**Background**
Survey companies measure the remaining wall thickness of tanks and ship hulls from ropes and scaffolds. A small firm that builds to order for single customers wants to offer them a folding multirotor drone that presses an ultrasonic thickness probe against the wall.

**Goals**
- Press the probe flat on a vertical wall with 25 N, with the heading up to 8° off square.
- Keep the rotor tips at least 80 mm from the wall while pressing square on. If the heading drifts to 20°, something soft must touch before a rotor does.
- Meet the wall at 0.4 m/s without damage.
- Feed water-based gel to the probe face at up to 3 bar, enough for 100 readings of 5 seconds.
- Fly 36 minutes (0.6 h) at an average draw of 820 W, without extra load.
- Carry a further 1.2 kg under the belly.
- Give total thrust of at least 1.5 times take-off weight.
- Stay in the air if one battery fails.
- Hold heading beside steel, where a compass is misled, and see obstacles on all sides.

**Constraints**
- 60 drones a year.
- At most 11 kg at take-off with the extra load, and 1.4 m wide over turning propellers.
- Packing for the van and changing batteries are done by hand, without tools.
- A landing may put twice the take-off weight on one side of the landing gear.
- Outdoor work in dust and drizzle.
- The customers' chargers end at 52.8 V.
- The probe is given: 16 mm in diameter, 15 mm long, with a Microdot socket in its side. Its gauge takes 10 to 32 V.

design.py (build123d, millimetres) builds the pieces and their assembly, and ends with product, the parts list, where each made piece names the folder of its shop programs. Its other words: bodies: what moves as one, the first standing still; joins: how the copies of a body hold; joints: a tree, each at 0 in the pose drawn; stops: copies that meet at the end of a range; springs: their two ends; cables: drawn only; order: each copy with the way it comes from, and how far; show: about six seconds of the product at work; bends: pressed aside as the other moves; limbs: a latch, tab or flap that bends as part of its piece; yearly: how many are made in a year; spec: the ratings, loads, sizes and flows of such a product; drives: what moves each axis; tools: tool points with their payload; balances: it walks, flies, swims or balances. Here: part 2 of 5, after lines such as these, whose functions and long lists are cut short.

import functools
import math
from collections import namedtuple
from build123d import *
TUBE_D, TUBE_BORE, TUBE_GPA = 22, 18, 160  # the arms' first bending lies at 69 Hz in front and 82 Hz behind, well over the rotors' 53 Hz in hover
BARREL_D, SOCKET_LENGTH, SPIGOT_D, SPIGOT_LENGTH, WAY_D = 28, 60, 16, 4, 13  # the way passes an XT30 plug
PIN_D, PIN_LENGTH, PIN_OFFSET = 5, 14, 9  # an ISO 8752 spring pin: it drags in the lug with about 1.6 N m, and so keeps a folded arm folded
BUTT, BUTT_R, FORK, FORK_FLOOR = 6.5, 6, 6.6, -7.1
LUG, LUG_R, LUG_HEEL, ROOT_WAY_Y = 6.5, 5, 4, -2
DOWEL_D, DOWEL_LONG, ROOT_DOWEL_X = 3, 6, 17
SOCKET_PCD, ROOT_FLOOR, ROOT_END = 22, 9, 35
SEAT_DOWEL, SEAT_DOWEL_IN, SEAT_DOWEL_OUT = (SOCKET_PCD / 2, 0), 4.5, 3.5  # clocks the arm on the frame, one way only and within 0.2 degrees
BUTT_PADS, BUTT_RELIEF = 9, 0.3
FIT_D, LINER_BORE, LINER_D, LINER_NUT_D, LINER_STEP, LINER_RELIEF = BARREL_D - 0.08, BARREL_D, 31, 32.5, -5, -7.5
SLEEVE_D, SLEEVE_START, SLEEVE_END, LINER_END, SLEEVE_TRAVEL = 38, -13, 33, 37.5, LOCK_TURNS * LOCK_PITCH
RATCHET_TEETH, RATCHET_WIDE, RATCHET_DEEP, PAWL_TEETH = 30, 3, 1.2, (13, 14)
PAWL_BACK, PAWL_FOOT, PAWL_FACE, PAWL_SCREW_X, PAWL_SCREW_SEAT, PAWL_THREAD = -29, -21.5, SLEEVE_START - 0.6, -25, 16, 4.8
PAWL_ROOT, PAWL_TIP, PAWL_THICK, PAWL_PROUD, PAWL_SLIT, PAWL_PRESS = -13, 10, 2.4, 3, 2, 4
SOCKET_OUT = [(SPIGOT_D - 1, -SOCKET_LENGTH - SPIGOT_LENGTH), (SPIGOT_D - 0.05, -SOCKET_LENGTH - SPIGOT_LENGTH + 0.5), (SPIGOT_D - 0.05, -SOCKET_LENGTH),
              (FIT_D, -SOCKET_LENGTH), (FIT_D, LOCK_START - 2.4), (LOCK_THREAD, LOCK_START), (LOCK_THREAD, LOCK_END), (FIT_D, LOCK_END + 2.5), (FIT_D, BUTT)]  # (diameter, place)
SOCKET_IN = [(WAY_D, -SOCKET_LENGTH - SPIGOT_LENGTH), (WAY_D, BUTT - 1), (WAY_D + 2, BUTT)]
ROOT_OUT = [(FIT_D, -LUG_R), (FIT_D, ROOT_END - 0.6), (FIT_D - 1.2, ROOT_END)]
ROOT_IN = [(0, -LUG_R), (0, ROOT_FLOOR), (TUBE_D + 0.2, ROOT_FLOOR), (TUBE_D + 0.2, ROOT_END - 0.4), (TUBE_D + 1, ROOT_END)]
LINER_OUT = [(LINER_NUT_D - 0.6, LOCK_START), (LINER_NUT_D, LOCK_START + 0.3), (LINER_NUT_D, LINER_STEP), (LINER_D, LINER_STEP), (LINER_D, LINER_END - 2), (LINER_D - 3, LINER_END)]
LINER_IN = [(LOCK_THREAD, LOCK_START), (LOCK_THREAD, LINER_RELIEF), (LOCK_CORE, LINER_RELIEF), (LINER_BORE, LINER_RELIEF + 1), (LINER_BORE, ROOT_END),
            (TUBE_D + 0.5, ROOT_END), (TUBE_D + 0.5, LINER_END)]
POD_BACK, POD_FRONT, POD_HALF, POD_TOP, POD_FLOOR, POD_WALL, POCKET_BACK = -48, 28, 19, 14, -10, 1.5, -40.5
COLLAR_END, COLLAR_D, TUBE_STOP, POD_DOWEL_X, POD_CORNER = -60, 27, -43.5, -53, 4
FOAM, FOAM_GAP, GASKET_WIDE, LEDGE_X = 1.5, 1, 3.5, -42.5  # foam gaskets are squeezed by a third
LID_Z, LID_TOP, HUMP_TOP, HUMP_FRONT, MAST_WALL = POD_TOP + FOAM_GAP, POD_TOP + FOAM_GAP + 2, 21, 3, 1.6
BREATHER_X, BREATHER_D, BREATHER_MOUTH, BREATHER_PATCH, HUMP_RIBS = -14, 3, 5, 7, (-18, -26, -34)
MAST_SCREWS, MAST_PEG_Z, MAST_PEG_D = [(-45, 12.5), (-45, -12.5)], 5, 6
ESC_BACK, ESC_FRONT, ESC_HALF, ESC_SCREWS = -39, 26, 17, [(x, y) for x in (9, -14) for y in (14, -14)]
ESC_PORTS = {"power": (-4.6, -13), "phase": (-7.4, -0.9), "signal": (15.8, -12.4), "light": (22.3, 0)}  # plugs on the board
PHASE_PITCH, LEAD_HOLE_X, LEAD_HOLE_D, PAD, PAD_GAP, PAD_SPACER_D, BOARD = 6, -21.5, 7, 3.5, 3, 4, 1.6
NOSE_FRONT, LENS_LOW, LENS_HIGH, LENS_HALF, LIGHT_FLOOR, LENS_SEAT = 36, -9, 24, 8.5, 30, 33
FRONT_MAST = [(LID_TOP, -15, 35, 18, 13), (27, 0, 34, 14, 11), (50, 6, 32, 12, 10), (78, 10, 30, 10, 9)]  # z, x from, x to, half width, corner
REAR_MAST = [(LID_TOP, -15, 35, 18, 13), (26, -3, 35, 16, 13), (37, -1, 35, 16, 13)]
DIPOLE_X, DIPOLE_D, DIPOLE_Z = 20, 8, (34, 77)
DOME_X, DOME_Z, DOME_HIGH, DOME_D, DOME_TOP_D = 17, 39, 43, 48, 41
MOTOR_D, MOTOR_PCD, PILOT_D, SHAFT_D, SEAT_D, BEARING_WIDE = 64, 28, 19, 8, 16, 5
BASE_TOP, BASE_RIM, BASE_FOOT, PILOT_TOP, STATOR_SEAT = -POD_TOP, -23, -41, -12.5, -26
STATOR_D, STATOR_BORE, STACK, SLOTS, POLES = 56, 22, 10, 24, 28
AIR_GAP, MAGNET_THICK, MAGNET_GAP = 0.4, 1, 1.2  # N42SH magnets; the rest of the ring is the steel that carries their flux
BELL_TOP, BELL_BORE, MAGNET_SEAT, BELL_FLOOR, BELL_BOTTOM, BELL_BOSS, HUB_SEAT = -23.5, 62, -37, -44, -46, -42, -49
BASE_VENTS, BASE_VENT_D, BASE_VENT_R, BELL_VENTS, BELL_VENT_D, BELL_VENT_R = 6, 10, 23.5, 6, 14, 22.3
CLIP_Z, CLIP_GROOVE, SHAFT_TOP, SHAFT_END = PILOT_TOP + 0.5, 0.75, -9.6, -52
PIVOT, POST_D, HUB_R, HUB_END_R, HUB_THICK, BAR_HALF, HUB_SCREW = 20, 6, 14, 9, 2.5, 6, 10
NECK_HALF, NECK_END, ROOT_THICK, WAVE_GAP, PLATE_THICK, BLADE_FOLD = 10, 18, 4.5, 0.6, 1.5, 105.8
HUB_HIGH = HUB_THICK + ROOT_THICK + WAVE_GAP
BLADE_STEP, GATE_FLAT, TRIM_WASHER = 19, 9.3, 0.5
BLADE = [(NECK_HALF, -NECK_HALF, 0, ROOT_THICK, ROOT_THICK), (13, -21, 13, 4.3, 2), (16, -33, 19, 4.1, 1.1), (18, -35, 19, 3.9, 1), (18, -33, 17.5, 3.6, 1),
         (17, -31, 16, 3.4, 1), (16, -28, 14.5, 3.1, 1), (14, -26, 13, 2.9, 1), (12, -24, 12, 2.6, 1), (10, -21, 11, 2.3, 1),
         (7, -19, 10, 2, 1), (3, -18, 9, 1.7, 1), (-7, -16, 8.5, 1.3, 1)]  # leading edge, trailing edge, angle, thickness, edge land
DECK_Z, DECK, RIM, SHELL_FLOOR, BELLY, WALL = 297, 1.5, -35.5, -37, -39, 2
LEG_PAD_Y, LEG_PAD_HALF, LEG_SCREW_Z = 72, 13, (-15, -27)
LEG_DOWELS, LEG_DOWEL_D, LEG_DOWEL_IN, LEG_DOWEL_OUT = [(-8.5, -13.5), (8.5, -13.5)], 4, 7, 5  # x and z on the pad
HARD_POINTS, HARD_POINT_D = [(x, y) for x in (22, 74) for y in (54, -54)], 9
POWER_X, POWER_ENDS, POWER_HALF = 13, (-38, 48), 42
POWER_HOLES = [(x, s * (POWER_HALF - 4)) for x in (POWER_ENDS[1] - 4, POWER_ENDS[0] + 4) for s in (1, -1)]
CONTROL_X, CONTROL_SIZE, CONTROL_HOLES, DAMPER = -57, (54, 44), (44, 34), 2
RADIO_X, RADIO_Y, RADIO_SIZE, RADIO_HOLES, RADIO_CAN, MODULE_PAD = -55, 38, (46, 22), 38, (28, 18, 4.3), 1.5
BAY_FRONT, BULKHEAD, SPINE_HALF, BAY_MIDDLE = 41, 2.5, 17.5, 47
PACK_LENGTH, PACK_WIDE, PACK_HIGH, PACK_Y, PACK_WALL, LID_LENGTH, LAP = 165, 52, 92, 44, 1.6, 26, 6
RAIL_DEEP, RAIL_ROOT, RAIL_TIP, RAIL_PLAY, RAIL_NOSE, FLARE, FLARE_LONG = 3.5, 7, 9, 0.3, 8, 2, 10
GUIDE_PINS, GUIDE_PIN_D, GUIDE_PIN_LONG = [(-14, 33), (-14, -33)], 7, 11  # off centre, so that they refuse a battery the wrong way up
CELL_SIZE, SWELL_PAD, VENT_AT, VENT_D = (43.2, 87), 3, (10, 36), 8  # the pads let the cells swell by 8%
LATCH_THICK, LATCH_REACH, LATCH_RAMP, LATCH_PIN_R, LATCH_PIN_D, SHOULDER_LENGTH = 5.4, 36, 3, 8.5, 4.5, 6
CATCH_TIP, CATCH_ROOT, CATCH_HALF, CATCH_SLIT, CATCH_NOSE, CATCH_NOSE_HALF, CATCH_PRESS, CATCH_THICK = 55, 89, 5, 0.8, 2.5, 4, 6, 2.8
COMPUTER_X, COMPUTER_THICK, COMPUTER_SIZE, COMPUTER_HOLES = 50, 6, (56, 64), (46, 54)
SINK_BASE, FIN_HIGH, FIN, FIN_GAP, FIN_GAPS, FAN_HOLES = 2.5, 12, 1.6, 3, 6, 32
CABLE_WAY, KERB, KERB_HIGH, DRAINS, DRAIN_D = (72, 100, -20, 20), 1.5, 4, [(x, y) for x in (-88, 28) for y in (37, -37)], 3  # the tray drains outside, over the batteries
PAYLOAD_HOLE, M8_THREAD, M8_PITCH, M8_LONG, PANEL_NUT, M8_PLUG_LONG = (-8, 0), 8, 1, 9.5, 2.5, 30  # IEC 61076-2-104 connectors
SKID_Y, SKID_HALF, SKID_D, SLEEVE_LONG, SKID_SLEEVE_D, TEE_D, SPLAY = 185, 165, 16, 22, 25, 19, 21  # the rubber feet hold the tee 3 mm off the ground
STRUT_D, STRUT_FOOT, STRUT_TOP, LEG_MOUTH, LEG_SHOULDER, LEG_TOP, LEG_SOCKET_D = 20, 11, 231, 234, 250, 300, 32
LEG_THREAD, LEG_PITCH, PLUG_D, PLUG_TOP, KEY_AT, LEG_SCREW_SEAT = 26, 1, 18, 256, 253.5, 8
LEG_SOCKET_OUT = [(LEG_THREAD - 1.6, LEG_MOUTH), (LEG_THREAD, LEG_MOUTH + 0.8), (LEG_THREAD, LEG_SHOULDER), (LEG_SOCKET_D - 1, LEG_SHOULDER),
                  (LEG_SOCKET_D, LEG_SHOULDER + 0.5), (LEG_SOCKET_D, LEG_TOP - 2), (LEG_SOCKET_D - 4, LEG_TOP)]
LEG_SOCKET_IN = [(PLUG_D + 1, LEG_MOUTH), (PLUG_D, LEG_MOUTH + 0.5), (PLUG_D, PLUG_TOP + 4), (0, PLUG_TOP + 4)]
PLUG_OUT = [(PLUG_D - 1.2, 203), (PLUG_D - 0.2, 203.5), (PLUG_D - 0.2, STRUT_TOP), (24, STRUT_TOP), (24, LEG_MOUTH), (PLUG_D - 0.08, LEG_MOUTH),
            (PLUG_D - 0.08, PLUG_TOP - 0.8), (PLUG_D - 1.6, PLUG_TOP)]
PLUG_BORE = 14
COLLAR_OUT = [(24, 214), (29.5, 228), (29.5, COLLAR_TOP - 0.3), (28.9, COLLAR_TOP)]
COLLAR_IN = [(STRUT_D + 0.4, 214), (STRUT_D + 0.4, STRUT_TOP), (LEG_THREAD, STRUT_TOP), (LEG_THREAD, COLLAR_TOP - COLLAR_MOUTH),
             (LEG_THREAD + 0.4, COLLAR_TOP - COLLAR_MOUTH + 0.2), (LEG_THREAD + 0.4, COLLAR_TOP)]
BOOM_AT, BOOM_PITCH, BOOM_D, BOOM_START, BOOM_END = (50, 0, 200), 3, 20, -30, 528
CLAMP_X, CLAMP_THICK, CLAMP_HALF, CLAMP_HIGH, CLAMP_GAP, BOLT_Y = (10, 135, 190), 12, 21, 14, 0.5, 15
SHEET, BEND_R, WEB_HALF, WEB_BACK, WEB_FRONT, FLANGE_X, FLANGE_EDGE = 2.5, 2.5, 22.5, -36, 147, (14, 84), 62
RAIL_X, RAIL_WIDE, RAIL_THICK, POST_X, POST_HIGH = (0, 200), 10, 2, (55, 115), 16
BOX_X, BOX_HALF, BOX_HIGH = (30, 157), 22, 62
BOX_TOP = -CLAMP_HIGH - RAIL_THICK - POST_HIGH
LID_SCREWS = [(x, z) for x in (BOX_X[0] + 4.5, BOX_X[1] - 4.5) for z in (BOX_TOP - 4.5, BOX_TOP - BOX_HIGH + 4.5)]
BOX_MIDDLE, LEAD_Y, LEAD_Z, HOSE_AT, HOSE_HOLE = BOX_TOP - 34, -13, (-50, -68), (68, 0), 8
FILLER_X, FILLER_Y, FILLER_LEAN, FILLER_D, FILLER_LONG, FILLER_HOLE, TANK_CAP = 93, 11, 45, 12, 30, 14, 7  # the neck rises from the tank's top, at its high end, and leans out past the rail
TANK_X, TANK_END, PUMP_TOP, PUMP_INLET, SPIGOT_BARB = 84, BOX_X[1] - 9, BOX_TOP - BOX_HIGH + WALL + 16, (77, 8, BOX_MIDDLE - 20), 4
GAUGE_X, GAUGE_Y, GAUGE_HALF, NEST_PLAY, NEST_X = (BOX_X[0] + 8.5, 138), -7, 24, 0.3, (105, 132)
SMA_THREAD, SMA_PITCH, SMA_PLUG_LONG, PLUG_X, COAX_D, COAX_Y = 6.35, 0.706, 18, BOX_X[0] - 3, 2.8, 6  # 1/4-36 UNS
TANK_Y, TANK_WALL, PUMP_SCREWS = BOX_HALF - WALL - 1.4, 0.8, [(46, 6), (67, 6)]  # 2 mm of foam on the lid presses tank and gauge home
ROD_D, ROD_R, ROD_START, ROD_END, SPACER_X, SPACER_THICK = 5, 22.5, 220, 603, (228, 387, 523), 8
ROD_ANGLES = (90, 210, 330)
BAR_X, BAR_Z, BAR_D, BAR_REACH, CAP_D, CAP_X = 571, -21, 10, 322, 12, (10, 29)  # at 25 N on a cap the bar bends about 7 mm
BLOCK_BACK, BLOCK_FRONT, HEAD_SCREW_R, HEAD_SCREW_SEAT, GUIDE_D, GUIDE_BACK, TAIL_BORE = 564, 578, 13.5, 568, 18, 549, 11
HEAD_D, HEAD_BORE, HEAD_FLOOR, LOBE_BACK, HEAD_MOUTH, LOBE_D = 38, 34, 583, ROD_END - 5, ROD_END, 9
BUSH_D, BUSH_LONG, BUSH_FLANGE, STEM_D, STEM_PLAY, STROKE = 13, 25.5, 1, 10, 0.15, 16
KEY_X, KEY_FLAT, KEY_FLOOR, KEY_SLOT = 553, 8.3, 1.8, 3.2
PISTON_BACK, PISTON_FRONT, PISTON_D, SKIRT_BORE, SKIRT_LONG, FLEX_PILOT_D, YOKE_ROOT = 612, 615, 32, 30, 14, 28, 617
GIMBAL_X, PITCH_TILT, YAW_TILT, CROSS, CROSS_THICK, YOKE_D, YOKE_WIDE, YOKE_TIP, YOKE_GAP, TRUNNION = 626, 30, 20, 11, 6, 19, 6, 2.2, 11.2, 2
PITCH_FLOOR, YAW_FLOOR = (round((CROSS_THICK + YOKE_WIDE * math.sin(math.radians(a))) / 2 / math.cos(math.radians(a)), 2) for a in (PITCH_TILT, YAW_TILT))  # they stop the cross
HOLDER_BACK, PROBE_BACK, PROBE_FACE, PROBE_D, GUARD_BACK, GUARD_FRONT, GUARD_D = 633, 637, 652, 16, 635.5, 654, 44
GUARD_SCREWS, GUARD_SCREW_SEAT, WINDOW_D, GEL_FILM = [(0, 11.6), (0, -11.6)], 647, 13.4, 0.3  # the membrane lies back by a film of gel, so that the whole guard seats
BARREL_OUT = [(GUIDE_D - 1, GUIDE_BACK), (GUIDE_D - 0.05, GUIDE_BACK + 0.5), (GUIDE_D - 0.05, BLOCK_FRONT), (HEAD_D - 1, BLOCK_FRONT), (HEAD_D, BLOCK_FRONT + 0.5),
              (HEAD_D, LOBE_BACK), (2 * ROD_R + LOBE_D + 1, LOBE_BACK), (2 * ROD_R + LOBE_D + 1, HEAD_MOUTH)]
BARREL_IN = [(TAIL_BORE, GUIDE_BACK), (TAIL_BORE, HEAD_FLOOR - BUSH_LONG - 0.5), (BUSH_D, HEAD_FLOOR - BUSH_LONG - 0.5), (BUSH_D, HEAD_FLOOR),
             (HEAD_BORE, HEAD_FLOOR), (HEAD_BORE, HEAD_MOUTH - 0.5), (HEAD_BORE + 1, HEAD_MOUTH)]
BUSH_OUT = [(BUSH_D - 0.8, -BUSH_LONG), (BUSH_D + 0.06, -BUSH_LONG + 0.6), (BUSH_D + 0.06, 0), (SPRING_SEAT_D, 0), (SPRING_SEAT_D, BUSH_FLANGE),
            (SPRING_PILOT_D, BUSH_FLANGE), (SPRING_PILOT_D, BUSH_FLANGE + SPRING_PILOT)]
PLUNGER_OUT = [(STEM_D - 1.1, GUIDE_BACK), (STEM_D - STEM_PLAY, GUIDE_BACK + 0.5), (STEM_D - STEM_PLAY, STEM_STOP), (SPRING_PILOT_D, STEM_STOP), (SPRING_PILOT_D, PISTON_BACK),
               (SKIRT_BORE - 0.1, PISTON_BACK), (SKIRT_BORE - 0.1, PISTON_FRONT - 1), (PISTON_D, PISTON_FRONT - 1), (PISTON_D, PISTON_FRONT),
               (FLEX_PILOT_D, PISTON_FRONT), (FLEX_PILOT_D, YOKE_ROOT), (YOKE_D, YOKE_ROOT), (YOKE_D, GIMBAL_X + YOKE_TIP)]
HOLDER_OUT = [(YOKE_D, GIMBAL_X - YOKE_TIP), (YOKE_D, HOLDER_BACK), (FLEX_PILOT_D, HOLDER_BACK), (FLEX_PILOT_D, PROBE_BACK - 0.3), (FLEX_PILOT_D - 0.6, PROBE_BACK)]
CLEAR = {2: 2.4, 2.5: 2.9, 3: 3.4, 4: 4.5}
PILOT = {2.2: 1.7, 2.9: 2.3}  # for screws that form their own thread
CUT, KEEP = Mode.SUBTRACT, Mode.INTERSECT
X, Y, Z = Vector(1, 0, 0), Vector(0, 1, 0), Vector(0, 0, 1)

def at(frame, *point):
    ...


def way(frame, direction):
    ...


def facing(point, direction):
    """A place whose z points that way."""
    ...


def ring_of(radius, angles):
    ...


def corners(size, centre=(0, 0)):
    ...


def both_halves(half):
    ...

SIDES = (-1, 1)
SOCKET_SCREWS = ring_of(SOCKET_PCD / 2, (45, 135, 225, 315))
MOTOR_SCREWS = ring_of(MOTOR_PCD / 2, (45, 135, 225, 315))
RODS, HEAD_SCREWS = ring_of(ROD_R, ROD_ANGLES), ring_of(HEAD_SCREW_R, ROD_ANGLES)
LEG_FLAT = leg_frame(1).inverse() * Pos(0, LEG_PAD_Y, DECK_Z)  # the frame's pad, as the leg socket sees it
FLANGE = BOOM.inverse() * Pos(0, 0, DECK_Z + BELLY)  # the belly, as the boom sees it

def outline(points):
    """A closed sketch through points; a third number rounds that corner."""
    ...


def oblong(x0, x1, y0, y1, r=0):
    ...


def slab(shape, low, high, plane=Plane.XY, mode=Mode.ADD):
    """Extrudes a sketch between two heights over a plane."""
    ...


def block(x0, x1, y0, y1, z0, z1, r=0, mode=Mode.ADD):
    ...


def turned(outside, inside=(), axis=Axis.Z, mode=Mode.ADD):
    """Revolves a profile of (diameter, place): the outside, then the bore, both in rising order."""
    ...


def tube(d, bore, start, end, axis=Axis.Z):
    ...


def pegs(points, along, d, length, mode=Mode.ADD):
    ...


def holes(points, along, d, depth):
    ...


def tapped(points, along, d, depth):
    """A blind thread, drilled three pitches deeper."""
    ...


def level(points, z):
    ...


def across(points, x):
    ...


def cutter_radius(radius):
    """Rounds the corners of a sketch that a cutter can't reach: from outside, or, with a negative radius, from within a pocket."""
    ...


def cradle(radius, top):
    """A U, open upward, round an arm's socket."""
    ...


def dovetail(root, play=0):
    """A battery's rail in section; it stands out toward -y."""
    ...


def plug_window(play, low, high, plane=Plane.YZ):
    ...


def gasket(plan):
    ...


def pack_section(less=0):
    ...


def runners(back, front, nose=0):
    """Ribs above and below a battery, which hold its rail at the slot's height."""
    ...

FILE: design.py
def make_battery_case():
    back, rail, (vent_y, vent_z) = -PACK_LENGTH, -PACK_WIDE / 2, VENT_AT
    with BuildPart() as case:
        slab(pack_section(), back, -LID_LENGTH, Plane.YZ)
        chamfer(case.edges().group_by(Axis.X)[0], 2)
        slab(pack_section(PACK_WALL), back + 3, -LID_LENGTH, Plane.YZ, CUT)
        slab(dovetail(rail), back + 3, -LID_LENGTH - RAIL_NOSE, Plane.YZ)
        loft([Plane.YZ.offset(-LID_LENGTH - RAIL_NOSE) * dovetail(rail), Plane.YZ.offset(-LID_LENGTH) * dovetail(rail, -1.5)])
        runners(back + 3, -LID_LENGTH)
        block(back + 8, back + 9.5, PACK_WIDE / 2 - 0.6, PACK_WIDE / 2, -PACK_HIGH / 2, PACK_HIGH / 2, mode=CUT)  # seam of the end cap
        slab(outline([(back, -6), (back, -3), (back - 10, -3, 2), (back - 10, 4, 1), (back - 13, 4, 1), (back - 13, -6, 4)]), -20, 20)  # pull lip
        slab(oblong(9, 21, -26, 26, 3), back, back + 0.8, Plane.YZ, CUT)  # panel of the charge lights
        holes([(back, 15, z) for z in (-15, -5, 5, 15)], X, 2.5, 1.6)
        holes([(back, *VENT_AT)], X, VENT_D, 3)  # vent
        holes([(back, *VENT_AT)], X, VENT_D + 4.5, 0.5)
        block(back + 2, back + 3, vent_y - 3, vent_y + 3, vent_z, PACK_HIGH / 2 - PACK_WALL, mode=CUT)
    return case.part


def make_swell_pad():
    with BuildPart() as pad:
        block(5 - PACK_LENGTH, -LID_LENGTH - LAP - 2, -40, 40, 0, SWELL_PAD, 3)
    return pad.part


def make_battery_lid():
    with BuildPart() as lid:
        slab(pack_section(), -LID_LENGTH, 0, Plane.YZ)
        chamfer(lid.edges().group_by(Axis.X)[-1], 1.5)
        slab(pack_section(PACK_WALL + 0.1), -LID_LENGTH - LAP, -LID_LENGTH, Plane.YZ)
        slab(pack_section(PACK_WALL + 1.1), -LID_LENGTH - LAP, -WALL, Plane.YZ, CUT)
        runners(-LID_LENGTH, -2, 6)
        for x in (-20, -12):  # grip grooves
            block(x, x + 4, PACK_WIDE / 2 - 1.2, PACK_WIDE / 2, -PACK_HIGH / 2, PACK_HIGH / 2, mode=CUT)
        plug_window(0.2, -WALL, 0)
        pegs(across(GUIDE_PINS, -WALL), -X, GUIDE_PIN_D + 3.5, GUIDE_PIN_LONG)
        holes(across(GUIDE_PINS, 0), -X, GUIDE_PIN_D + 0.5, GUIDE_PIN_LONG + 0.5)
    return lid.part


def make_battery_latch():
    """Across, it bars both batteries, and the bay's catch drops into its notch; with the catch pressed, a quarter turn frees them"""
    with BuildPart() as latch:
        slab(outline(both_halves([(LATCH_REACH, 6, 4), (0, 14, 30), (-LATCH_REACH, 6, 4)])), 0, LATCH_THICK)
        for s in SIDES:
            block(s * 7, s * (LATCH_REACH - 3), -2, 2, LATCH_THICK, LATCH_THICK + 7, 1.5)
            slab(outline([(-2 * s, 0), (-14 * s, 0), (-14 * s, LATCH_RAMP)]), *sorted((s * (SPINE_HALF - 1), s * LATCH_REACH)), Plane.YZ, CUT)  # ramps push the batteries home
        holes([(0, 0, 0)], Z, 6.3, LATCH_THICK)
        with BuildSketch() as track:
            SlotArc(Edge.make_circle(LATCH_PIN_R, start_angle=1.5, end_angle=88.5), LATCH_PIN_D + 0.5)
        slab(track.sketch, 0, 2.4, mode=CUT)
        block(-CATCH_NOSE_HALF - 0.3, CATCH_NOSE_HALF + 0.3, -14, BAY_MIDDLE - CATCH_TIP + 0.5, 0, CATCH_NOSE + 0.5, mode=CUT)
    return latch.part


FIN_SPAN = FIN_GAPS * FIN_GAP + (FIN_GAPS - 1) * FIN
GAP_Y = [(FIN_GAP - FIN_SPAN) / 2 + k * (FIN_GAP + FIN) for k in range(FIN_GAPS)]
FIN_EDGE = FAN_HOLES - FIN_SPAN / 2


def make_heat_sink():
    half, top = COMPUTER_SIZE[0] / 2, SINK_BASE + FIN_HIGH
    with BuildPart() as sink:
        block(-half, half, -COMPUTER_SIZE[1] / 2, COMPUTER_SIZE[1] / 2, 0, SINK_BASE, 3)
        block(-half, half, -FIN_EDGE, FIN_EDGE, SINK_BASE, top)
        for y in GAP_Y:
            block(-half, half, y - FIN_GAP / 2, y + FIN_GAP / 2, SINK_BASE, top, mode=CUT)
        holes(level(corners(COMPUTER_HOLES), 0), Z, CLEAR[3], SINK_BASE)
        tapped(level(corners((FAN_HOLES, FAN_HOLES)), top), -Z, 3, 8)
    return sink.part


def make_power_board():
    with BuildPart() as board:
        block(*POWER_ENDS, -POWER_HALF, POWER_HALF, 0, BOARD, 3)
        holes(level(POWER_HOLES, 0), Z, 2.7, BOARD)
    return board.part


def make_module_pad():
    """Leads the heat of the radio, and of the receiver, from the can into the deck, squeezed by a fifth: 0.9 K/W"""
    with BuildPart() as pad:
        block(-RADIO_CAN[0] / 2, RADIO_CAN[0] / 2, -RADIO_CAN[1] / 2, RADIO_CAN[1] / 2, 0, MODULE_PAD, 1)
    return pad.part


def make_flight_controller():
    with BuildPart() as board:
        block(-CONTROL_SIZE[0] / 2, CONTROL_SIZE[0] / 2, -CONTROL_SIZE[1] / 2, CONTROL_SIZE[1] / 2, 0, BOARD, 3)
        holes(level(corners(CONTROL_HOLES), 0), Z, 4.3, BOARD)
    return board.part


# ======================================================================== Arms
def corner_waste(x, y, radius, toward_x, toward_y):
    """What is taken off a corner to round it about that centre."""
    with BuildSketch() as sketch:
        with Locations((x + toward_x * radius / 2, y + toward_y * radius / 2)):
            Rectangle(radius, radius)
        with Locations((x, y)):
            Circle(radius, mode=CUT)
    return sketch.sketch


def make_hinge_socket():
    r = BARREL_D / 2
    with BuildPart() as socket:
        turned(SOCKET_OUT, SOCKET_IN, Axis.X)
        block(FORK_FLOOR, BUTT, 0, r, -FORK / 2, FORK / 2, mode=CUT)
        slab(corner_waste(BUTT - BUTT_R, PIN_OFFSET, BUTT_R, 1, 1), -r, r, mode=CUT)
        block(BUTT - BUTT_RELIEF, BUTT, -r, r, -BUTT_PADS, BUTT_PADS, mode=CUT)
        holes([(0, PIN_OFFSET, -r)], Z, PIN_D - 0.02, 2 * r)
        tapped(across(SOCKET_SCREWS, -SOCKET_LENGTH), X, 3, 8.5)
        holes(across([SEAT_DOWEL], -SOCKET_LENGTH), X, DOWEL_D - 0.02, SEAT_DOWEL_IN + 1.5)
        for s in SIDES:
            tapped([(PAWL_SCREW_X, 0, s * FIT_D / 2)], -s * Z, 2.5, PAWL_THREAD)
    return socket.part


def make_arm_root():
    r, inner = BARREL_D / 2, PIN_OFFSET - LUG_HEEL
    with BuildPart() as root:
        turned(ROOT_OUT, ROOT_IN, Axis.X)
        for s in SIDES:
            block(-LUG_R, BUTT, -r, r, *sorted((s * LUG / 2, s * r)), mode=CUT)
        block(-LUG_R, BUTT, -r, inner, -r, r, mode=CUT)
        slab(corner_waste(0, PIN_OFFSET, LUG_R, -1, 1), -r, r, mode=CUT)
        slab(corner_waste(LUG_HEEL - LUG_R, PIN_OFFSET, LUG_HEEL, -1, -1), -r, r, mode=CUT)
        holes([(0, PIN_OFFSET, -r)], Z, PIN_D, 2 * r)
        holes([(BUTT, ROOT_WAY_Y, 0)], X, WAY_D, ROOT_FLOOR - BUTT)
        with Locations(facing((BUTT, ROOT_WAY_Y, 0), X)):
            Cone(WAY_D / 2 + 0.4, WAY_D / 2, 0.4, align=(Align.CENTER, Align.CENTER, Align.MIN), mode=CUT)
        holes([(ROOT_DOWEL_X, -r, 0)], Y, DOWEL_D - 0.02, r)
    return root.part


def ratchet_teeth(which, inner, outer, play=0, mode=Mode.ADD):
    """Saw teeth between two radii, on a foot toward the pawl; their steep flanks bar the way that unlocks."""
    half, foot = RATCHET_WIDE / 2, SLEEVE_START - play
    tooth = outline([(PAWL_FACE, play - half), (foot + RATCHET_DEEP * (1 - play / RATCHET_WIDE), play - half), (foot, half), (PAWL_FACE, half)])
    for k in which:
        slab(tooth, -outer, -inner, Plane(Rot(X=360 * k / RATCHET_TEETH) * Plane.XZ.location), mode)


def make_lock_sleeve():
    """The grip on the liner, with a ratchet in its mouth."""
    with BuildPart() as sleeve:
        turned([(SLEEVE_D, SLEEVE_START), (SLEEVE_D, SLEEVE_END - 4.5), (SLEEVE_D - 4, SLEEVE_END)],
               [(LINER_NUT_D + 0.2, SLEEVE_START), (LINER_NUT_D + 0.2, LINER_STEP), (LINER_D + 0.2, LINER_STEP), (LINER_D + 0.2, SLEEVE_END)], Axis.X)
        with Locations(Plane.YZ.offset(11)), PolarLocations(SLEEVE_D / 2 + 1, 12):  # grip flutes
            Cylinder(2.4, 28, mode=CUT)
        ratchet_teeth(range(RATCHET_TEETH), LINER_NUT_D / 2 - 0.2, SLEEVE_D / 2 + 1, mode=CUT)
    return sleeve.part


def make_lock_pawl():
    """A ring on the socket, with a sprung tongue whose teeth drop into the sleeve's ratchet; a gap between ring and sleeve shows an arm that isn't locked"""
    r, bore, back = SLEEVE_D / 2, LINER_NUT_D + 0.6, PAWL_FACE - PAWL_THICK
    with BuildPart() as pawl:
        turned([(BARREL_D + 4, PAWL_BACK), (SLEEVE_D, PAWL_FOOT + 1.5), (SLEEVE_D, PAWL_FACE)],
               [(FIT_D + 0.3, PAWL_BACK), (FIT_D + 0.3, PAWL_FOOT - 0.5), (FIT_D + 1.3, PAWL_FOOT), (bore, PAWL_FOOT), (bore, PAWL_FACE)], Axis.X)
        block(back - PAWL_SLIT, back, -r - 1, 0, PAWL_ROOT, PAWL_TIP + 1, mode=CUT)
        block(back, PAWL_FACE, -r - 1, 0, PAWL_TIP, PAWL_TIP + 1, mode=CUT)
        for start, end, top in ((back, PAWL_FACE, PAWL_TIP), (PAWL_FOOT + 1.5, back, PAWL_ROOT)):  # the tongue stands proud for the thumb, and so does its root
            with BuildSketch() as rib:
                Circle(r + PAWL_PROUD)
                Circle(r - 1, mode=CUT)
                add(oblong(-SLEEVE_D, -r / 2, PAWL_ROOT - 4, top), mode=KEEP)
            slab(rib.sketch, start, end, Plane.YZ)
        ratchet_teeth(PAWL_TEETH, bore / 2 + 0.1, r - 0.2, play=0.1)
        for s in SIDES:
            holes([(PAWL_SCREW_X, 0, s * PAWL_SCREW_SEAT)], s * Z, 5.2, r)
            holes([(PAWL_SCREW_X, 0, s * PAWL_SCREW_SEAT)], -s * Z, CLEAR[2.5], 3)
    return pawl.part


def make_sleeve_liner():
    """A long union nut: it clamps root and socket together, and carries the arm's bending past the hinge"""
    with BuildPart() as liner:
        turned(LINER_OUT, LINER_IN, Axis.X)
    return liner.part


def make_stop_ring():
    """Keeps the opened sleeve near its hinge"""
    with BuildPart() as ring:
        turned([(25.5, 0), (25.5, 2), (24, 4)], [(TUBE_D + 0.2, 0), (TUBE_D + 0.2, 4)], Axis.X)
    return ring.part


def pod_plan(front=POD_FRONT, back=POD_BACK):
    return outline(both_halves([(front, POD_HALF, 12), (back, POD_HALF, POD_CORNER)]))


def pod_pocket():
    side = POD_HALF - POD_WALL
    return outline(both_halves([(POD_FRONT - POD_WALL, side, 10.5), (POCKET_BACK, side, 4.2)]))


def make_motor_pod():
    """Bonded and dowelled to the arm; carries the motor below and the speed controller within."""
    with BuildPart() as pod:
        slab(pod_plan(), -POD_TOP, POD_TOP)
        pegs([(COLLAR_END, 0, 0)], X, COLLAR_D, POD_BACK - COLLAR_END)
        slab(pod_pocket(), POD_FLOOR, POD_TOP, mode=CUT)
        turned([(TUBE_D + 1, COLLAR_END), (TUBE_D + 0.2, COLLAR_END + 0.4), (TUBE_D + 0.2, TUBE_STOP), (WAY_D, TUBE_STOP), (WAY_D, POCKET_BACK + 1)], axis=Axis.X, mode=CUT)
        holes([(POD_DOWEL_X, -COLLAR_D, 0)], Y, DOWEL_D - 0.02, 2 * COLLAR_D)
        floor = POD_FLOOR + POD_TOP
        holes([(0, 0, POD_FLOOR)], -Z, PILOT_D, floor)
        holes([(LEAD_HOLE_X, 0, POD_FLOOR)], -Z, LEAD_HOLE_D, floor)
        holes(level(ESC_SCREWS, POD_FLOOR), -Z, 2, floor)
        holes(level(MOTOR_SCREWS, POD_FLOOR), -Z, CLEAR[3], floor)
        with Locations(*level(MOTOR_SCREWS, POD_FLOOR)):
            Cone(CLEAR[3] / 2, 3.4, 1.7, align=(Align.CENTER, Align.CENTER, Align.MAX), mode=CUT)
        tapped(level(MAST_SCREWS, POD_TOP), -Z, 2.5, 6)
        holes([(POD_FRONT, 0, MAST_PEG_Z)], -X, MAST_PEG_D, POD_WALL + 1)
        with Locations(*[facing((BREATHER_X, s * POD_HALF, 0), s * Y) for s in SIDES]):  # breathers, each with a membrane behind it
            CounterSinkHole(BREATHER_D / 2, BREATHER_MOUTH / 2, POD_WALL + 1, counter_sink_angle=90)
    return pod.part


def make_pod_gasket():
    return gasket(pod_plan(back=LEDGE_X + 0.2))


def make_speed_controller():
    with BuildPart() as board:
        slab(outline(both_halves([(ESC_FRONT, ESC_HALF, 10), (ESC_BACK, ESC_HALF, 4)])), 0, BOARD)
        holes(level(ESC_SCREWS, 0), Z, 2.2, BOARD)
        holes([(LEAD_HOLE_X, 0, 0)], Z, LEAD_HOLE_D, BOARD)
    return board.part


def make_thermal_pad():
    """Leads the controller's heat into the pod, squeezed by a seventh; it clears the spacers, the plugs' pins and the motor's shaft"""
    back, inner, pins = LEAD_HOLE_X + 4.5, ESC_SCREWS[0][1] - 2.5, ESC_PORTS["phase"][0] - 2.2
    with BuildPart() as pad:
        slab(outline([(back, -inner), (pins, -inner), (pins, 7.5), (7, 7.5, 5), (7, -7.5, 5), (1, -7.5), (1, -inner), (20, -inner), (20, inner), (6.5, inner),
                      (6.5, ESC_HALF), (pins - 2, ESC_HALF), (pins - 2, inner), (back, inner)]), 0, PAD)
    return pad.part


def mast_loft(rows, wall=0, mode=Mode.ADD):
    loft([Plane.XY.offset(z) * oblong(x0 + wall, x1 - wall, wall - half, half - wall, r - wall) for z, x0, x1, half, r in rows], mode=mode)


def mast_base(rows):
    """The pod's lid, with a hump over the leads, its column and, outboard, the housing of the light; pegged in front and screwed behind."""
    slab(pod_plan(NOSE_FRONT - 0.5), LID_Z, LID_TOP)
    slab(pod_plan(HUMP_FRONT + 8), LID_TOP, HUMP_TOP)
    for x in HUMP_RIBS:
        slab(outline([(-POD_HALF, HUMP_TOP), (POD_HALF, HUMP_TOP), (POD_HALF, HUMP_TOP + 2, 1.5), (-POD_HALF, HUMP_TOP + 2, 1.5)]), x - 1.5, x + 1.5, Plane.YZ)
    block(POD_BACK + 0.5, LEDGE_X, 3.5 - POD_HALF, POD_HALF - 3.5, POD_TOP, LID_Z)  # stops the gasket's squeeze
    mast_loft(rows)
    mast_loft(rows, MAST_WALL, CUT)
    _, x0, x1, half, r = rows[0]
    block(x0 + 3, POD_FRONT - GASKET_WIDE - 0.5, 4 - half, half - 4, LID_Z, LID_TOP, r - 3, CUT)
    block(LEDGE_X + GASKET_WIDE + 1, HUMP_FRONT, GASKET_WIDE - POD_HALF, POD_HALF - GASKET_WIDE, LID_Z, HUMP_TOP - MAST_WALL, 3, CUT)
    slab(outline(both_halves([(NOSE_FRONT, LENS_HALF + 2.5, 3), (POD_FRONT + 0.2, LENS_HALF + 2.5)])), LENS_LOW - 3, LENS_HIGH + 2)
    block(LENS_SEAT, NOSE_FRONT, -LENS_HALF - 0.1, LENS_HALF + 0.1, LENS_LOW - 0.1, LENS_HIGH + 0.1, mode=CUT)
    block(LIGHT_FLOOR, LENS_SEAT, 2 - LENS_HALF, LENS_HALF - 2, LENS_LOW + 1.5, LENS_HIGH - 1.5, mode=CUT)
    holes([(LENS_SEAT, 0, LENS_HIGH - 4.5)], -X, 4, 7)
    pegs([(POD_FRONT + 1, 0, MAST_PEG_Z)], -X, MAST_PEG_D - 0.3, POD_WALL + 1.5)
    holes(level(MAST_SCREWS, POD_TOP), Z, CLEAR[2.5], HUMP_TOP - POD_TOP)


def make_antenna_mast():
    z, x0, x1, half, r = FRONT_MAST[-1]
    with BuildPart() as mast:
        mast_base(FRONT_MAST)
        mast_loft([(z, x0, x1, half, r), (z + 2, x0 + 0.6, x1 - 0.6, half - 0.6, r - 0.6), (z + 3, x0 + 2.5, x1 - 2.5, half - 2.5, r - 2.5)])
        pegs([(DIPOLE_X, 0, z + 1)], -Z, DIPOLE_D + 3, 10)
        holes([(DIPOLE_X, 0, DIPOLE_Z[1])], -Z, DIPOLE_D + 0.2, 10)
    return mast.part


def make_receiver_mast():
    with BuildPart() as mast:
        mast_base(REAR_MAST)
        pegs([(DOME_X, 0, REAR_MAST[-1][0])], Z, DOME_D, DOME_Z - REAR_MAST[-1][0])
        pegs([(DOME_X, 0, DOME_Z)], Z, DOME_D - 4, 4)
        holes([(DOME_X, 0, DOME_Z)], Z, DOME_D - 7, 4)
        holes([(DOME_X, 0, DOME_Z)], -Z, 8, 3)
    return mast.part


def make_receiver_dome():
    with BuildPart() as dome:
        turned([(DOME_D, 0), (DOME_D, 4), (DOME_TOP_D, DOME_HIGH)])
        fillet(dome.edges().group_by(Axis.Z)[-1], 4)
        turned([(DOME_D - 3.8, 0), (DOME_D - 3.8, 5), (DOME_TOP_D - 2.6, DOME_HIGH - 4), (DOME_TOP_D - 7, DOME_HIGH - 1.6)], mode=CUT)
    return dome.part


def make_light_lens():
    with BuildPart() as lens:
        slab(outline(both_halves([(4, LENS_HALF, 2.5), (0, LENS_HALF)])), 0, LENS_HIGH - LENS_LOW)
    return lens.part


# ======================================================================== Motors and propellers
BASE_VENT_AT = ring_of(BASE_VENT_R, range(0, 360, 360 // BASE_VENTS))
BELL_VENT_AT = ring_of(BELL_VENT_R, range(0, 360, 360 // BELL_VENTS))
HUB_SCREWS, POSTS = [(0, HUB_SCREW), (0, -HUB_SCREW)], [(PIVOT, 0), (-PIVOT, 0)]
BASE_NECK_D, BASE_HUB_D, BASE_PLATE = 24.4, 35, BASE_TOP - 1.5
BASE_OUT = [(STATOR_BORE - 1, BASE_FOOT), (STATOR_BORE - 0.05, BASE_FOOT + 0.5), (STATOR_BORE - 0.05, STATOR_SEAT), (BASE_NECK_D, STATOR_SEAT), (BASE_NECK_D, BASE_RIM),
            (MOTOR_D, BASE_RIM), (MOTOR_D, BASE_TOP - 2), (MOTOR_D - 4, BASE_TOP), (PILOT_D - 0.05, BASE_TOP), (PILOT_D - 0.05, PILOT_TOP - 0.3), (PILOT_D - 0.65, PILOT_TOP)]
SEAT_BORE = SEAT_D - 0.012  # N7, for bearings with C3 play
BASE_IN = [(SEAT_D + 0.6, BASE_FOOT), (SEAT_BORE, BASE_FOOT + 0.3), (SEAT_BORE, BASE_FOOT + BEARING_WIDE), (14, BASE_FOOT + BEARING_WIDE), (14, PILOT_TOP - BEARING_WIDE),
           (SEAT_BORE, PILOT_TOP - BEARING_WIDE), (SEAT_BORE, PILOT_TOP - 0.3), (SEAT_D + 0.6, PILOT_TOP)]
BASE_SKIRT_D, BASE_SHOULDER = MOTOR_D - 4.5, BASE_RIM + 1.5
BELL_OUT = [(27, HUB_SEAT), (28, HUB_SEAT + 0.5), (28, BELL_BOTTOM), (MOTOR_D - 3, BELL_BOTTOM), (MOTOR_D, BELL_BOTTOM + 1.5), (MOTOR_D, BELL_TOP)]
BELL_IN = [(SHAFT_D - 0.035, HUB_SEAT), (SHAFT_D - 0.035, BASE_FOOT), (10.4, BASE_FOOT), (10.4, BELL_BOSS), (28, BELL_BOSS), (28, BELL_FLOOR), (BELL_BORE - 1.4, BELL_FLOOR),
           (BELL_BORE - 1.4, MAGNET_SEAT), (BELL_BORE, MAGNET_SEAT), (BELL_BORE, BELL_TOP)]
SHAFT_FIT = SHAFT_D - 0.01  # g6: both inner rings slide on it, so that the wave washer sets the bearings' preload
SHAFT_OUT = [(SHAFT_D - 1, SHAFT_END), (SHAFT_FIT, SHAFT_END + 0.5), (SHAFT_FIT, SHAFT_TOP - 0.2), (SHAFT_D - 0.4, SHAFT_TOP)]


def make_motor_base():
    with BuildPart() as base:
        turned(BASE_OUT, BASE_IN)
        turned([(BASE_SKIRT_D, BASE_RIM), (BASE_SKIRT_D, BASE_PLATE)], [(BASE_NECK_D, BASE_RIM), (BASE_NECK_D, BASE_SHOULDER), (BASE_HUB_D, BASE_SHOULDER), (BASE_HUB_D, BASE_PLATE)], mode=CUT)
        holes(level(BASE_VENT_AT, BASE_TOP), -Z, BASE_VENT_D, 2)
        holes(level(MOTOR_SCREWS, BASE_TOP), -Z, 3, BASE_TOP - BASE_SHOULDER)
    return base.part


def make_rotor_bell():
    with BuildPart() as bell:
        turned(BELL_OUT, BELL_IN)
        holes(level(BELL_VENT_AT, BELL_BOTTOM), Z, BELL_VENT_D, BELL_FLOOR - BELL_BOTTOM)
        holes(level(HUB_SCREWS, HUB_SEAT), Z, 3, BELL_BOSS - HUB_SEAT)
    return bell.part


def make_motor_shaft():
    with BuildPart() as shaft:
        turned(SHAFT_OUT)
        groove = CLIP_Z, CLIP_Z + CLIP_GROOVE  # for a DIN 6799 clip, size 6
        turned([(SHAFT_D + 1, z) for z in groove], [(6, z) for z in groove], mode=CUT)
    return shaft.part


def make_stator():
    """A bought stack of laminations with 24 teeth"""
    with BuildPart() as stator:
        with BuildSketch():
            Circle(STATOR_D / 2)
            Circle(STATOR_D / 2 - 1, mode=CUT)
            with PolarLocations(STATOR_D / 2, SLOTS, 180 / SLOTS):
                Rectangle(4, 1.6, mode=CUT)
            with PolarLocations(22, SLOTS):
                Rectangle(11.4, 2.6)
            Circle(17)
            Circle(STATOR_BORE / 2, mode=CUT)
        extrude(amount=-STACK)
    return stator.part

def make_winding():
    """A coil on each tooth, joined by a ring of leads"""
    with BuildPart() as coil:
        loft([Plane.YZ.offset(r) * oblong(-half, half, -STACK - 2.3, 2.3, 1.8) for r, half in ((18, 2.2), (26.4, 3.1))])
        block(17, 27, -1.3, 1.3, -STACK, 0, mode=CUT)
    with BuildPart() as winding:
        with PolarLocations(0, SLOTS):
            add(coil.part)
        tube(42, 37, 1.5, 3.5)
    return winding.part


def make_magnet_ring():
    """28 magnets in a steel ring, bought with the stator"""
    with BuildPart() as ring:
        with BuildSketch():
            Circle(BELL_BORE / 2 - 0.05)
            Circle(STATOR_D / 2 + AIR_GAP, mode=CUT)
            with PolarLocations(STATOR_D / 2 + AIR_GAP, POLES):
                Rectangle(2 * MAGNET_THICK, MAGNET_GAP, mode=CUT)
        extrude(amount=STACK + 2)
    return ring.part


def hub_plan():
    slope = math.degrees(math.asin((HUB_R - HUB_END_R) / PIVOT))
    (a,), (b,) = ring_of(HUB_R, [90 - slope]), ring_of(HUB_END_R, [90 - slope])
    with BuildSketch() as sketch:
        add(outline(both_halves([(PIVOT + b[0], b[1]), a, (-a[0], a[1]), (-PIVOT - b[0], b[1])])))
        Circle(HUB_R)
        with Locations(*POSTS):
            Circle(HUB_END_R)
    return sketch.sketch


def hub_bar():
    with BuildSketch() as sketch:
        Circle(HUB_R)
        Rectangle(2 * BAR_HALF, 3 * HUB_R, mode=KEEP)
    return sketch.sketch


def make_propeller_hub():
    """The blades swing on its posts, and its bar stops them when folded."""
    with BuildPart() as hub:
        slab(hub_plan(), -HUB_THICK, 0)
        slab(hub_bar(), -HUB_HIGH, -HUB_THICK)
        pegs(level(POSTS, -HUB_THICK), -Z, POST_D, HUB_HIGH - HUB_THICK)
        holes(level(POSTS, 0), -Z, 3, HUB_HIGH)
        holes(level(HUB_SCREWS, 0), -Z, CLEAR[3], HUB_HIGH)
        holes([(0, 0, 0)], -Z, SHAFT_D + 0.05, HUB_HIGH)
    return hub.part


def make_hub_plate():
    with BuildPart() as plate:
        slab(hub_plan(), 0, PLATE_THICK)
        holes(level(POSTS + HUB_SCREWS, 0), Z, CLEAR[3], PLATE_THICK)
        holes([(0, 0, 0)], Z, SHAFT_D, PLATE_THICK)
    return plate.part


def blade_section(k, hand):
    """A flat-bottomed aerofoil, sheared to its angle."""
    lead, trail, angle, thick, land = BLADE[k]

    def spot(share, height):
        y = lead + (trail - lead) * share
        return hand * y, y * math.tan(math.radians(angle)) + height - ROOT_THICK / 2

    with BuildSketch(Plane.YZ.offset(NECK_END + k * BLADE_STEP)) as sketch:
        with BuildLine():
            Spline(*[spot(share, land + (thick - land) * crown) for share, crown in ((0, 0), (0.1, 0.62), (0.33, 1), (0.66, 0.68), (1, 0))])
            Polyline(spot(1, land), spot(1, 0), spot(0, 0), spot(0, land))
        make_face()
    return sketch.sketch


def make_blade(hand):
    with BuildPart() as blade:
        loft([blade_section(k, hand) for k in range(len(BLADE))])
        block(0, NECK_END, -NECK_HALF, NECK_HALF, -ROOT_THICK / 2, ROOT_THICK / 2)
        Cylinder(NECK_HALF, ROOT_THICK)
        block(-NECK_HALF, -GATE_FLAT, -NECK_HALF, NECK_HALF, -ROOT_THICK, ROOT_THICK, mode=CUT)
        Cylinder(POST_D / 2 + 0.1, ROOT_THICK, mode=CUT)
    return blade.part


def make_blade_ccw():
    return make_blade(1)


def make_blade_cw():
    with BuildPart() as blade:
        add(mirror(make_blade(1), Plane.XZ, mode=Mode.PRIVATE))
    return blade.part


# ======================================================================== Legs
def make_leg_socket():
    flat = Plane(at(LEG_FLAT, 0, 0, 0), x_dir=X, z_dir=way(LEG_FLAT, Y))
    with BuildPart() as socket:
        turned(LEG_SOCKET_OUT, LEG_SOCKET_IN)
        slab(oblong(-30, 30, -60, 60), -30, 0, flat, CUT)
        holes([at(LEG_FLAT, 0, 0, z) for z in LEG_SCREW_Z], flat.z_dir, CLEAR[4], LEG_SCREW_SEAT)
        holes([at(LEG_FLAT, 0, LEG_SCREW_SEAT, z) for z in LEG_SCREW_Z], flat.z_dir, 7.6, 40)
        holes([at(LEG_FLAT, x, 0, z) for x, z in LEG_DOWELS], flat.z_dir, LEG_DOWEL_D + 0.02, LEG_DOWEL_OUT + 1.5)
        holes([(-LEG_SOCKET_D / 2, 0, KEY_AT)], X, DOWEL_D - 0.02, LEG_SOCKET_D)
    return socket.part


def make_leg_plug():
    """Its slot takes the socket's cross pin and keeps the skid in line"""
    with BuildPart() as plug:
        turned(PLUG_OUT, [(PLUG_BORE, PLUG_OUT[0][1]), (PLUG_BORE, PLUG_TOP)])
        block(-PLUG_D, PLUG_D, -DOWEL_D / 2 - 0.05, DOWEL_D / 2 + 0.05, KEY_AT - 2, PLUG_TOP, mode=CUT)
    return plug.part


def make_leg_collar():
    with BuildPart() as collar:
        turned(COLLAR_OUT, COLLAR_IN)
    return collar.part


def make_leg_tee():
    with BuildPart() as tee:
        turned([(SKID_D + 2.2, -30), (TEE_D, -26), (TEE_D, 26), (SKID_D + 2.2, 30)], axis=Axis.X)
        turned([(TEE_D - 1, 0), (STRUT_D + 6, 9), (STRUT_D + 6, 22), (STRUT_D + 2.4, 42)])
        half = [(25, 6), (25, 9), (13.5, 11.5, 10), (10.5, 32)]  # blends between strut and skid
        slab(outline([*half, *[(-p[0], *p[1:]) for p in reversed(half)]]), -4, 4, Plane.XZ)
        holes([(-30, 0, 0)], X, SKID_D + 0.2, 60)
        holes([(0, 0, STRUT_FOOT)], Z, STRUT_D + 0.2, 40)
        holes([(0, 0, 0)], Z, 12, STRUT_FOOT)
    return tee.part


def make_skid_sleeve():
    with BuildPart() as sleeve:
        turned([(SKID_SLEEVE_D, 0), (SKID_SLEEVE_D - 0.4, SLEEVE_LONG)])
        fillet(sleeve.edges().group_by(Axis.Z)[-1], 3)
        holes([(0, 0, 0)], Z, SKID_D - 0.4, SLEEVE_LONG - 3)
    return sleeve.part


# ======================================================================== Boom
CHEEK_Y = WEB_HALF + BEND_R  # the cheeks' inner faces


def cheek_corners():
    """A cheek of the belly mount between its two bends, as (x, z)."""
    low, drop = CLAMP_HIGH + SHEET + BEND_R, SHEET + BEND_R
    back, front = (at(FLANGE, x, 0, -drop) for x in FLANGE_X)
    step = at(FLANGE, FLANGE_X[1], 0, -drop - 4)
    return [(WEB_BACK, low), (WEB_FRONT, low), (WEB_FRONT, low + 8), (step.X, step.Z), (front.X, front.Z), (back.X, back.Z)]


def cheek_window():
    return [(-16, 29, 4), (84, 29, 2), (24, 43, 8), (-16, 41, 4)]


def bend_section(y, z, toward_y, toward_z):
    with BuildSketch() as sketch:
        with Locations((y, z)):
            Circle(BEND_R + SHEET)
            Circle(BEND_R, mode=CUT)
        with Locations((y + 5 * toward_y, z + 5 * toward_z)):
            Rectangle(10, 10, mode=KEEP)
    return sketch.sketch


def make_belly_mount():
    """A hat of sheet: its flanges lie on the belly, its web slopes with the boom."""
    belly, edge = Plane(FLANGE), CHEEK_Y + SHEET + BEND_R
    with BuildPart() as mount:
        block(WEB_BACK, WEB_FRONT, -WEB_HALF, WEB_HALF, CLAMP_HIGH, CLAMP_HIGH + SHEET)
        for s in SIDES:
            slab(bend_section(s * WEB_HALF, CLAMP_HIGH + SHEET + BEND_R, s, -1), WEB_BACK, WEB_FRONT, Plane.YZ)
            walls = sorted((s * CHEEK_Y, s * (CHEEK_Y + SHEET)))
            slab(outline(cheek_corners()), *walls, Plane.XZ)
            slab(outline(cheek_window()), *walls, Plane.XZ, CUT)
            slab(bend_section(s * edge, -SHEET - BEND_R, -s, 1), *FLANGE_X, Plane(FLANGE * Plane.YZ.location))
            slab(outline([(FLANGE_X[0], s * edge), (FLANGE_X[1], s * edge), (FLANGE_X[1], s * FLANGE_EDGE, 6), (FLANGE_X[0], s * FLANGE_EDGE, 6)]), -SHEET, 0, belly)
        holes([at(FLANGE, *p, 0) for p in HARD_POINTS], -belly.z_dir, CLEAR[4], SHEET)
        holes([(x, s * BOLT_Y, CLAMP_HIGH) for x in CLAMP_X[:2] for s in SIDES], Z, CLEAR[3] + 0.2, SHEET)
    return mount.part


def clamp_section():
    with BuildSketch() as sketch:
        add(outline([(-CLAMP_HALF, CLAMP_GAP), (CLAMP_HALF, CLAMP_GAP), (CLAMP_HALF, CLAMP_HIGH, 2), (-CLAMP_HALF, CLAMP_HIGH, 2)]))
        Circle(BOOM_D / 2, mode=CUT)
    return sketch.sketch


def make_clamp_half():
    """Two of them stand 1 mm apart, so that their bolts squeeze the boom."""
    with BuildPart() as clamp:
        slab(clamp_section(), -CLAMP_THICK / 2, CLAMP_THICK / 2, Plane.YZ)
        holes([(0, s * BOLT_Y, 0) for s in SIDES], Z, CLEAR[3], CLAMP_HIGH)
    return clamp.part


def rail_plan():
    return oblong(*RAIL_X, -RAIL_WIDE / 2, RAIL_WIDE / 2, 4)


def make_box_rail():
    with BuildPart() as rail:
        slab(rail_plan(), 0, RAIL_THICK)
        holes([(x, 0, 0) for x in CLAMP_X + POST_X], Z, CLEAR[3], RAIL_THICK)
    return rail.part


BOX_POSTS = [(x, s * BOLT_Y) for x in POST_X for s in SIDES]


def box_side(less=0):
    return oblong(BOX_X[0] + less, BOX_X[1] - less, BOX_TOP - BOX_HIGH + less, BOX_TOP - less, 4 - less)


def make_gauge_box():
    """Ribs nest the gauge and the tank. Open on its left side"""
    lid, floor = WALL - BOX_HALF, BOX_TOP - BOX_HIGH  # along the normal of Plane.XZ, which is -y
    low, high = BOX_MIDDLE - GAUGE_HALF - NEST_PLAY, BOX_MIDDLE + GAUGE_HALF + NEST_PLAY
    with BuildPart() as box:
        slab(box_side(), lid, BOX_HALF, Plane.XZ)
        fillet(box.edges().group_by(Axis.Y)[0], 3)
        slab(box_side(WALL), lid, BOX_HALF - WALL, Plane.XZ, CUT)
        bosses = [(x, -lid, z) for x, z in LID_SCREWS]
        pegs(bosses, -Y, 7, 2 * BOX_HALF - WALL - 1.5)
        holes(bosses, -Y, PILOT[2.9], 9.5)
        for x in NEST_X:
            block(x - 1, x + 1, lid, -lid, floor + 1, low)
            block(x - 1, x + 1, lid, -lid, high, BOX_TOP - 1)
        block(TANK_END + NEST_PLAY, BOX_X[1] - 1, lid, -lid, BOX_MIDDLE - 1, BOX_MIDDLE + 1)
        holes(level(PUMP_SCREWS, floor), Z, CLEAR[3], WALL)
        pegs(level(BOX_POSTS, BOX_TOP), -Z, 8, 9)
        holes(level(BOX_POSTS, BOX_TOP), -Z, 4, 5)
        holes(level(BOX_POSTS, BOX_TOP), -Z, 3.2, 8)
        for z, d in zip(LEAD_Z, (M8_THREAD, SMA_THREAD)):
            holes([(BOX_X[0], LEAD_Y, z)], X, d + 0.5, WALL)
        holes([(*HOSE_AT, BOX_TOP)], -Z, HOSE_HOLE, WALL)
        holes([FILLER.position], way(FILLER, Z), FILLER_HOLE, FILLER_LONG)
        holes([(TANK_END + 3, 6, floor)], Z, DRAIN_D, WALL)  # drain, at the low end
    return box.part


def make_box_lid():
    """The tank's neck lies in a notch of its upper edge"""
    with BuildPart() as lid:
        slab(box_side(), -BOX_HALF, WALL - BOX_HALF, Plane.XZ)
        chamfer(lid.edges().group_by(Axis.Y)[-1], 0.8)
        block(TANK_X - 4, TANK_X - NEST_PLAY, BOX_HALF - 12, BOX_HALF - WALL, BOX_MIDDLE - 8, BOX_MIDDLE + 8)  # the tank's back stop
        holes([(x, BOX_HALF, z) for x, z in LID_SCREWS], -Y, CLEAR[3], WALL)
        slab(cradle(FILLER_HOLE / 2, FILLER_HOLE), 0, FILLER_LONG, Plane(FILLER * Rot(Z=180)), CUT)
    return lid.part


def make_rod_spacer():
    """Bonded on the boom; its three eyes hold the rods."""
    half = SPACER_THICK / 2
    with BuildPart() as spacer:
        with BuildSketch() as star:
            Circle(BOOM_D / 2 + 2.5)
            with PolarLocations(ROD_R * 0.7, 3, ROD_ANGLES[0]):
                Rectangle(ROD_R / 2, 4)
            with Locations(*RODS):
                Circle(ROD_D / 2 + 1.7)
                Circle(ROD_D / 2 + 0.1, mode=CUT)
            Circle(BOOM_D / 2 + 0.1, mode=CUT)
        slab(star.sketch, -half, half, Plane.YZ)
    return spacer.part


def block_section():
    foot = BAR_Z - BAR_D / 2 - 2
    return outline([(26, foot, 3), (26, -8, 5), (15, 8, 4), (5, ROD_R + 5, 4), (-5, ROD_R + 5, 4), (-15, 8, 4), (-26, -8, 5), (-26, foot, 3)])


def make_tip_block():
    thick = BLOCK_FRONT - BLOCK_BACK
    with BuildPart() as tip:
        slab(block_section(), BLOCK_BACK, BLOCK_FRONT, Plane.YZ)
        holes([(BLOCK_BACK, 0, 0)], X, GUIDE_D, thick)
        holes(across(RODS, BLOCK_BACK), X, ROD_D + 0.1, thick)
        holes(across(HEAD_SCREWS, BLOCK_BACK), X, CLEAR[2.5], thick)
        holes(across(HEAD_SCREWS, HEAD_SCREW_SEAT), -X, 5, HEAD_SCREW_SEAT - BLOCK_BACK)
        holes([(BAR_X, -30, BAR_Z)], Y, BAR_D + 0.1, 60)
    return tip.part


def make_cap_post():
    """Glued on an end of the crossbar; its post points at the wall."""
    with BuildPart() as post:
        pegs([(0, -9, 0)], Y, BAR_D + 3.2, 14)
        fillet(post.edges().group_by(Axis.Y)[-1], 2)
        turned([(8, 0), (8, CAP_X[1] - 4), (7, CAP_X[1] - 3)], axis=Axis.X)
        holes([(0, -9, 0)], Y, BAR_D + 0.2, 12)
    return post.part


def make_red_cap():
    length = CAP_X[1] - CAP_X[0]
    with BuildPart() as cap:
        turned([(CAP_D, 0), (CAP_D - 0.4, length)])
        fillet(cap.edges().group_by(Axis.Z)[-1], 3)
        holes([(0, 0, 0)], Z, 7.7, length - 3)
    return cap.part


# ======================================================================== Probe head
def lobe_section():
    with BuildSketch() as sketch:
        Circle(HEAD_D / 2)
        with PolarLocations(ROD_R - 4, 3, ROD_ANGLES[0]):
            SlotCenterToCenter(8, LOBE_D)
        cutter_radius(3.2)
    return sketch.sketch


def key_way():
    """The key screw runs in it, and its back end stops the plunger on its way out."""
    with BuildSketch() as slot:
        with Locations((KEY_X + (KEY_SLOT - 3 + STROKE + 0.5) / 2, 0)):
            SlotCenterToCenter(STROKE + 0.5, KEY_SLOT)
    return slot.sketch


def make_head_barrel():
    with BuildPart() as barrel:
        turned(BARREL_OUT, BARREL_IN, Axis.X)
        with BuildSketch() as waste:
            Circle(HEAD_D)
            add(lobe_section(), mode=CUT)
        slab(waste.sketch, LOBE_BACK, HEAD_MOUTH, Plane.YZ, CUT)
        holes(across(RODS, LOBE_BACK), X, ROD_D + 0.1, HEAD_MOUTH - LOBE_BACK)
        holes(across(HEAD_SCREWS, BLOCK_FRONT), X, 2.5, HEAD_FLOOR - BLOCK_FRONT)
        block(GUIDE_BACK, KEY_X + 4, -6, 6, -GUIDE_D, -KEY_FLAT, mode=CUT)
        holes([(KEY_X, 0, -KEY_FLAT)], Z, 3, KEY_FLAT)
    return barrel.part


def make_slide_bush():
    """Guides the plunger; the push spring sits on its flange and keeps it in"""
    with BuildPart() as bush:
        turned(BUSH_OUT, [(STEM_D, -BUSH_LONG), (STEM_D, BUSH_OUT[-1][1])], Axis.X)
    return bush.part


def yoke(root, tip, floor, turn):
    """Cuts a round end to a fork for the cross, and reams it for two pins."""
    face = Plane(Rot(X=turn))
    for s in SIDES:
        slab(oblong(*sorted((root, tip)), -YOKE_D, YOKE_D), *sorted((s * YOKE_WIDE / 2, s * YOKE_D)), face, CUT)
    slab(oblong(*sorted((floor, tip)), -YOKE_GAP / 2, YOKE_GAP / 2), -YOKE_D, YOKE_D, face, CUT)
    holes([at(Rot(X=turn), GIMBAL_X, -YOKE_D, 0)], face.y_dir, TRUNNION - 0.02, 2 * YOKE_D)


def make_plunger():
    with BuildPart() as plunger:
        turned(PLUNGER_OUT, axis=Axis.X)
        yoke(YOKE_ROOT, GIMBAL_X + YOKE_TIP, GIMBAL_X - PITCH_FLOOR, 0)
        slab(key_way(), -STEM_D, -KEY_FLOOR, mode=CUT)
    return plunger.part


def make_plunger_skirt():
    """Covers the push spring where the plunger stands out of the barrel."""
    with BuildPart() as skirt:
        tube(PISTON_D, SKIRT_BORE, 0, SKIRT_LONG, Axis.X)
    return skirt.part


def make_gimbal_cross():
    with BuildPart() as cross:
        slab(oblong(-CROSS / 2, CROSS / 2, -CROSS / 2, CROSS / 2, 1), -CROSS_THICK / 2, CROSS_THICK / 2, Plane.YZ)
        for along in (Y, Z):
            holes([-along * CROSS / 2], along, TRUNNION + 0.05, CROSS)
    return cross.part


def make_probe_holder():
    with BuildPart() as holder:
        turned(HOLDER_OUT, axis=Axis.X)
        yoke(HOLDER_BACK, GIMBAL_X - YOKE_TIP, GIMBAL_X + YAW_FLOOR, 90)
        holes(across(GUARD_SCREWS, HOLDER_BACK), X, 2.5, PROBE_BACK - HOLDER_BACK)
    return holder.part
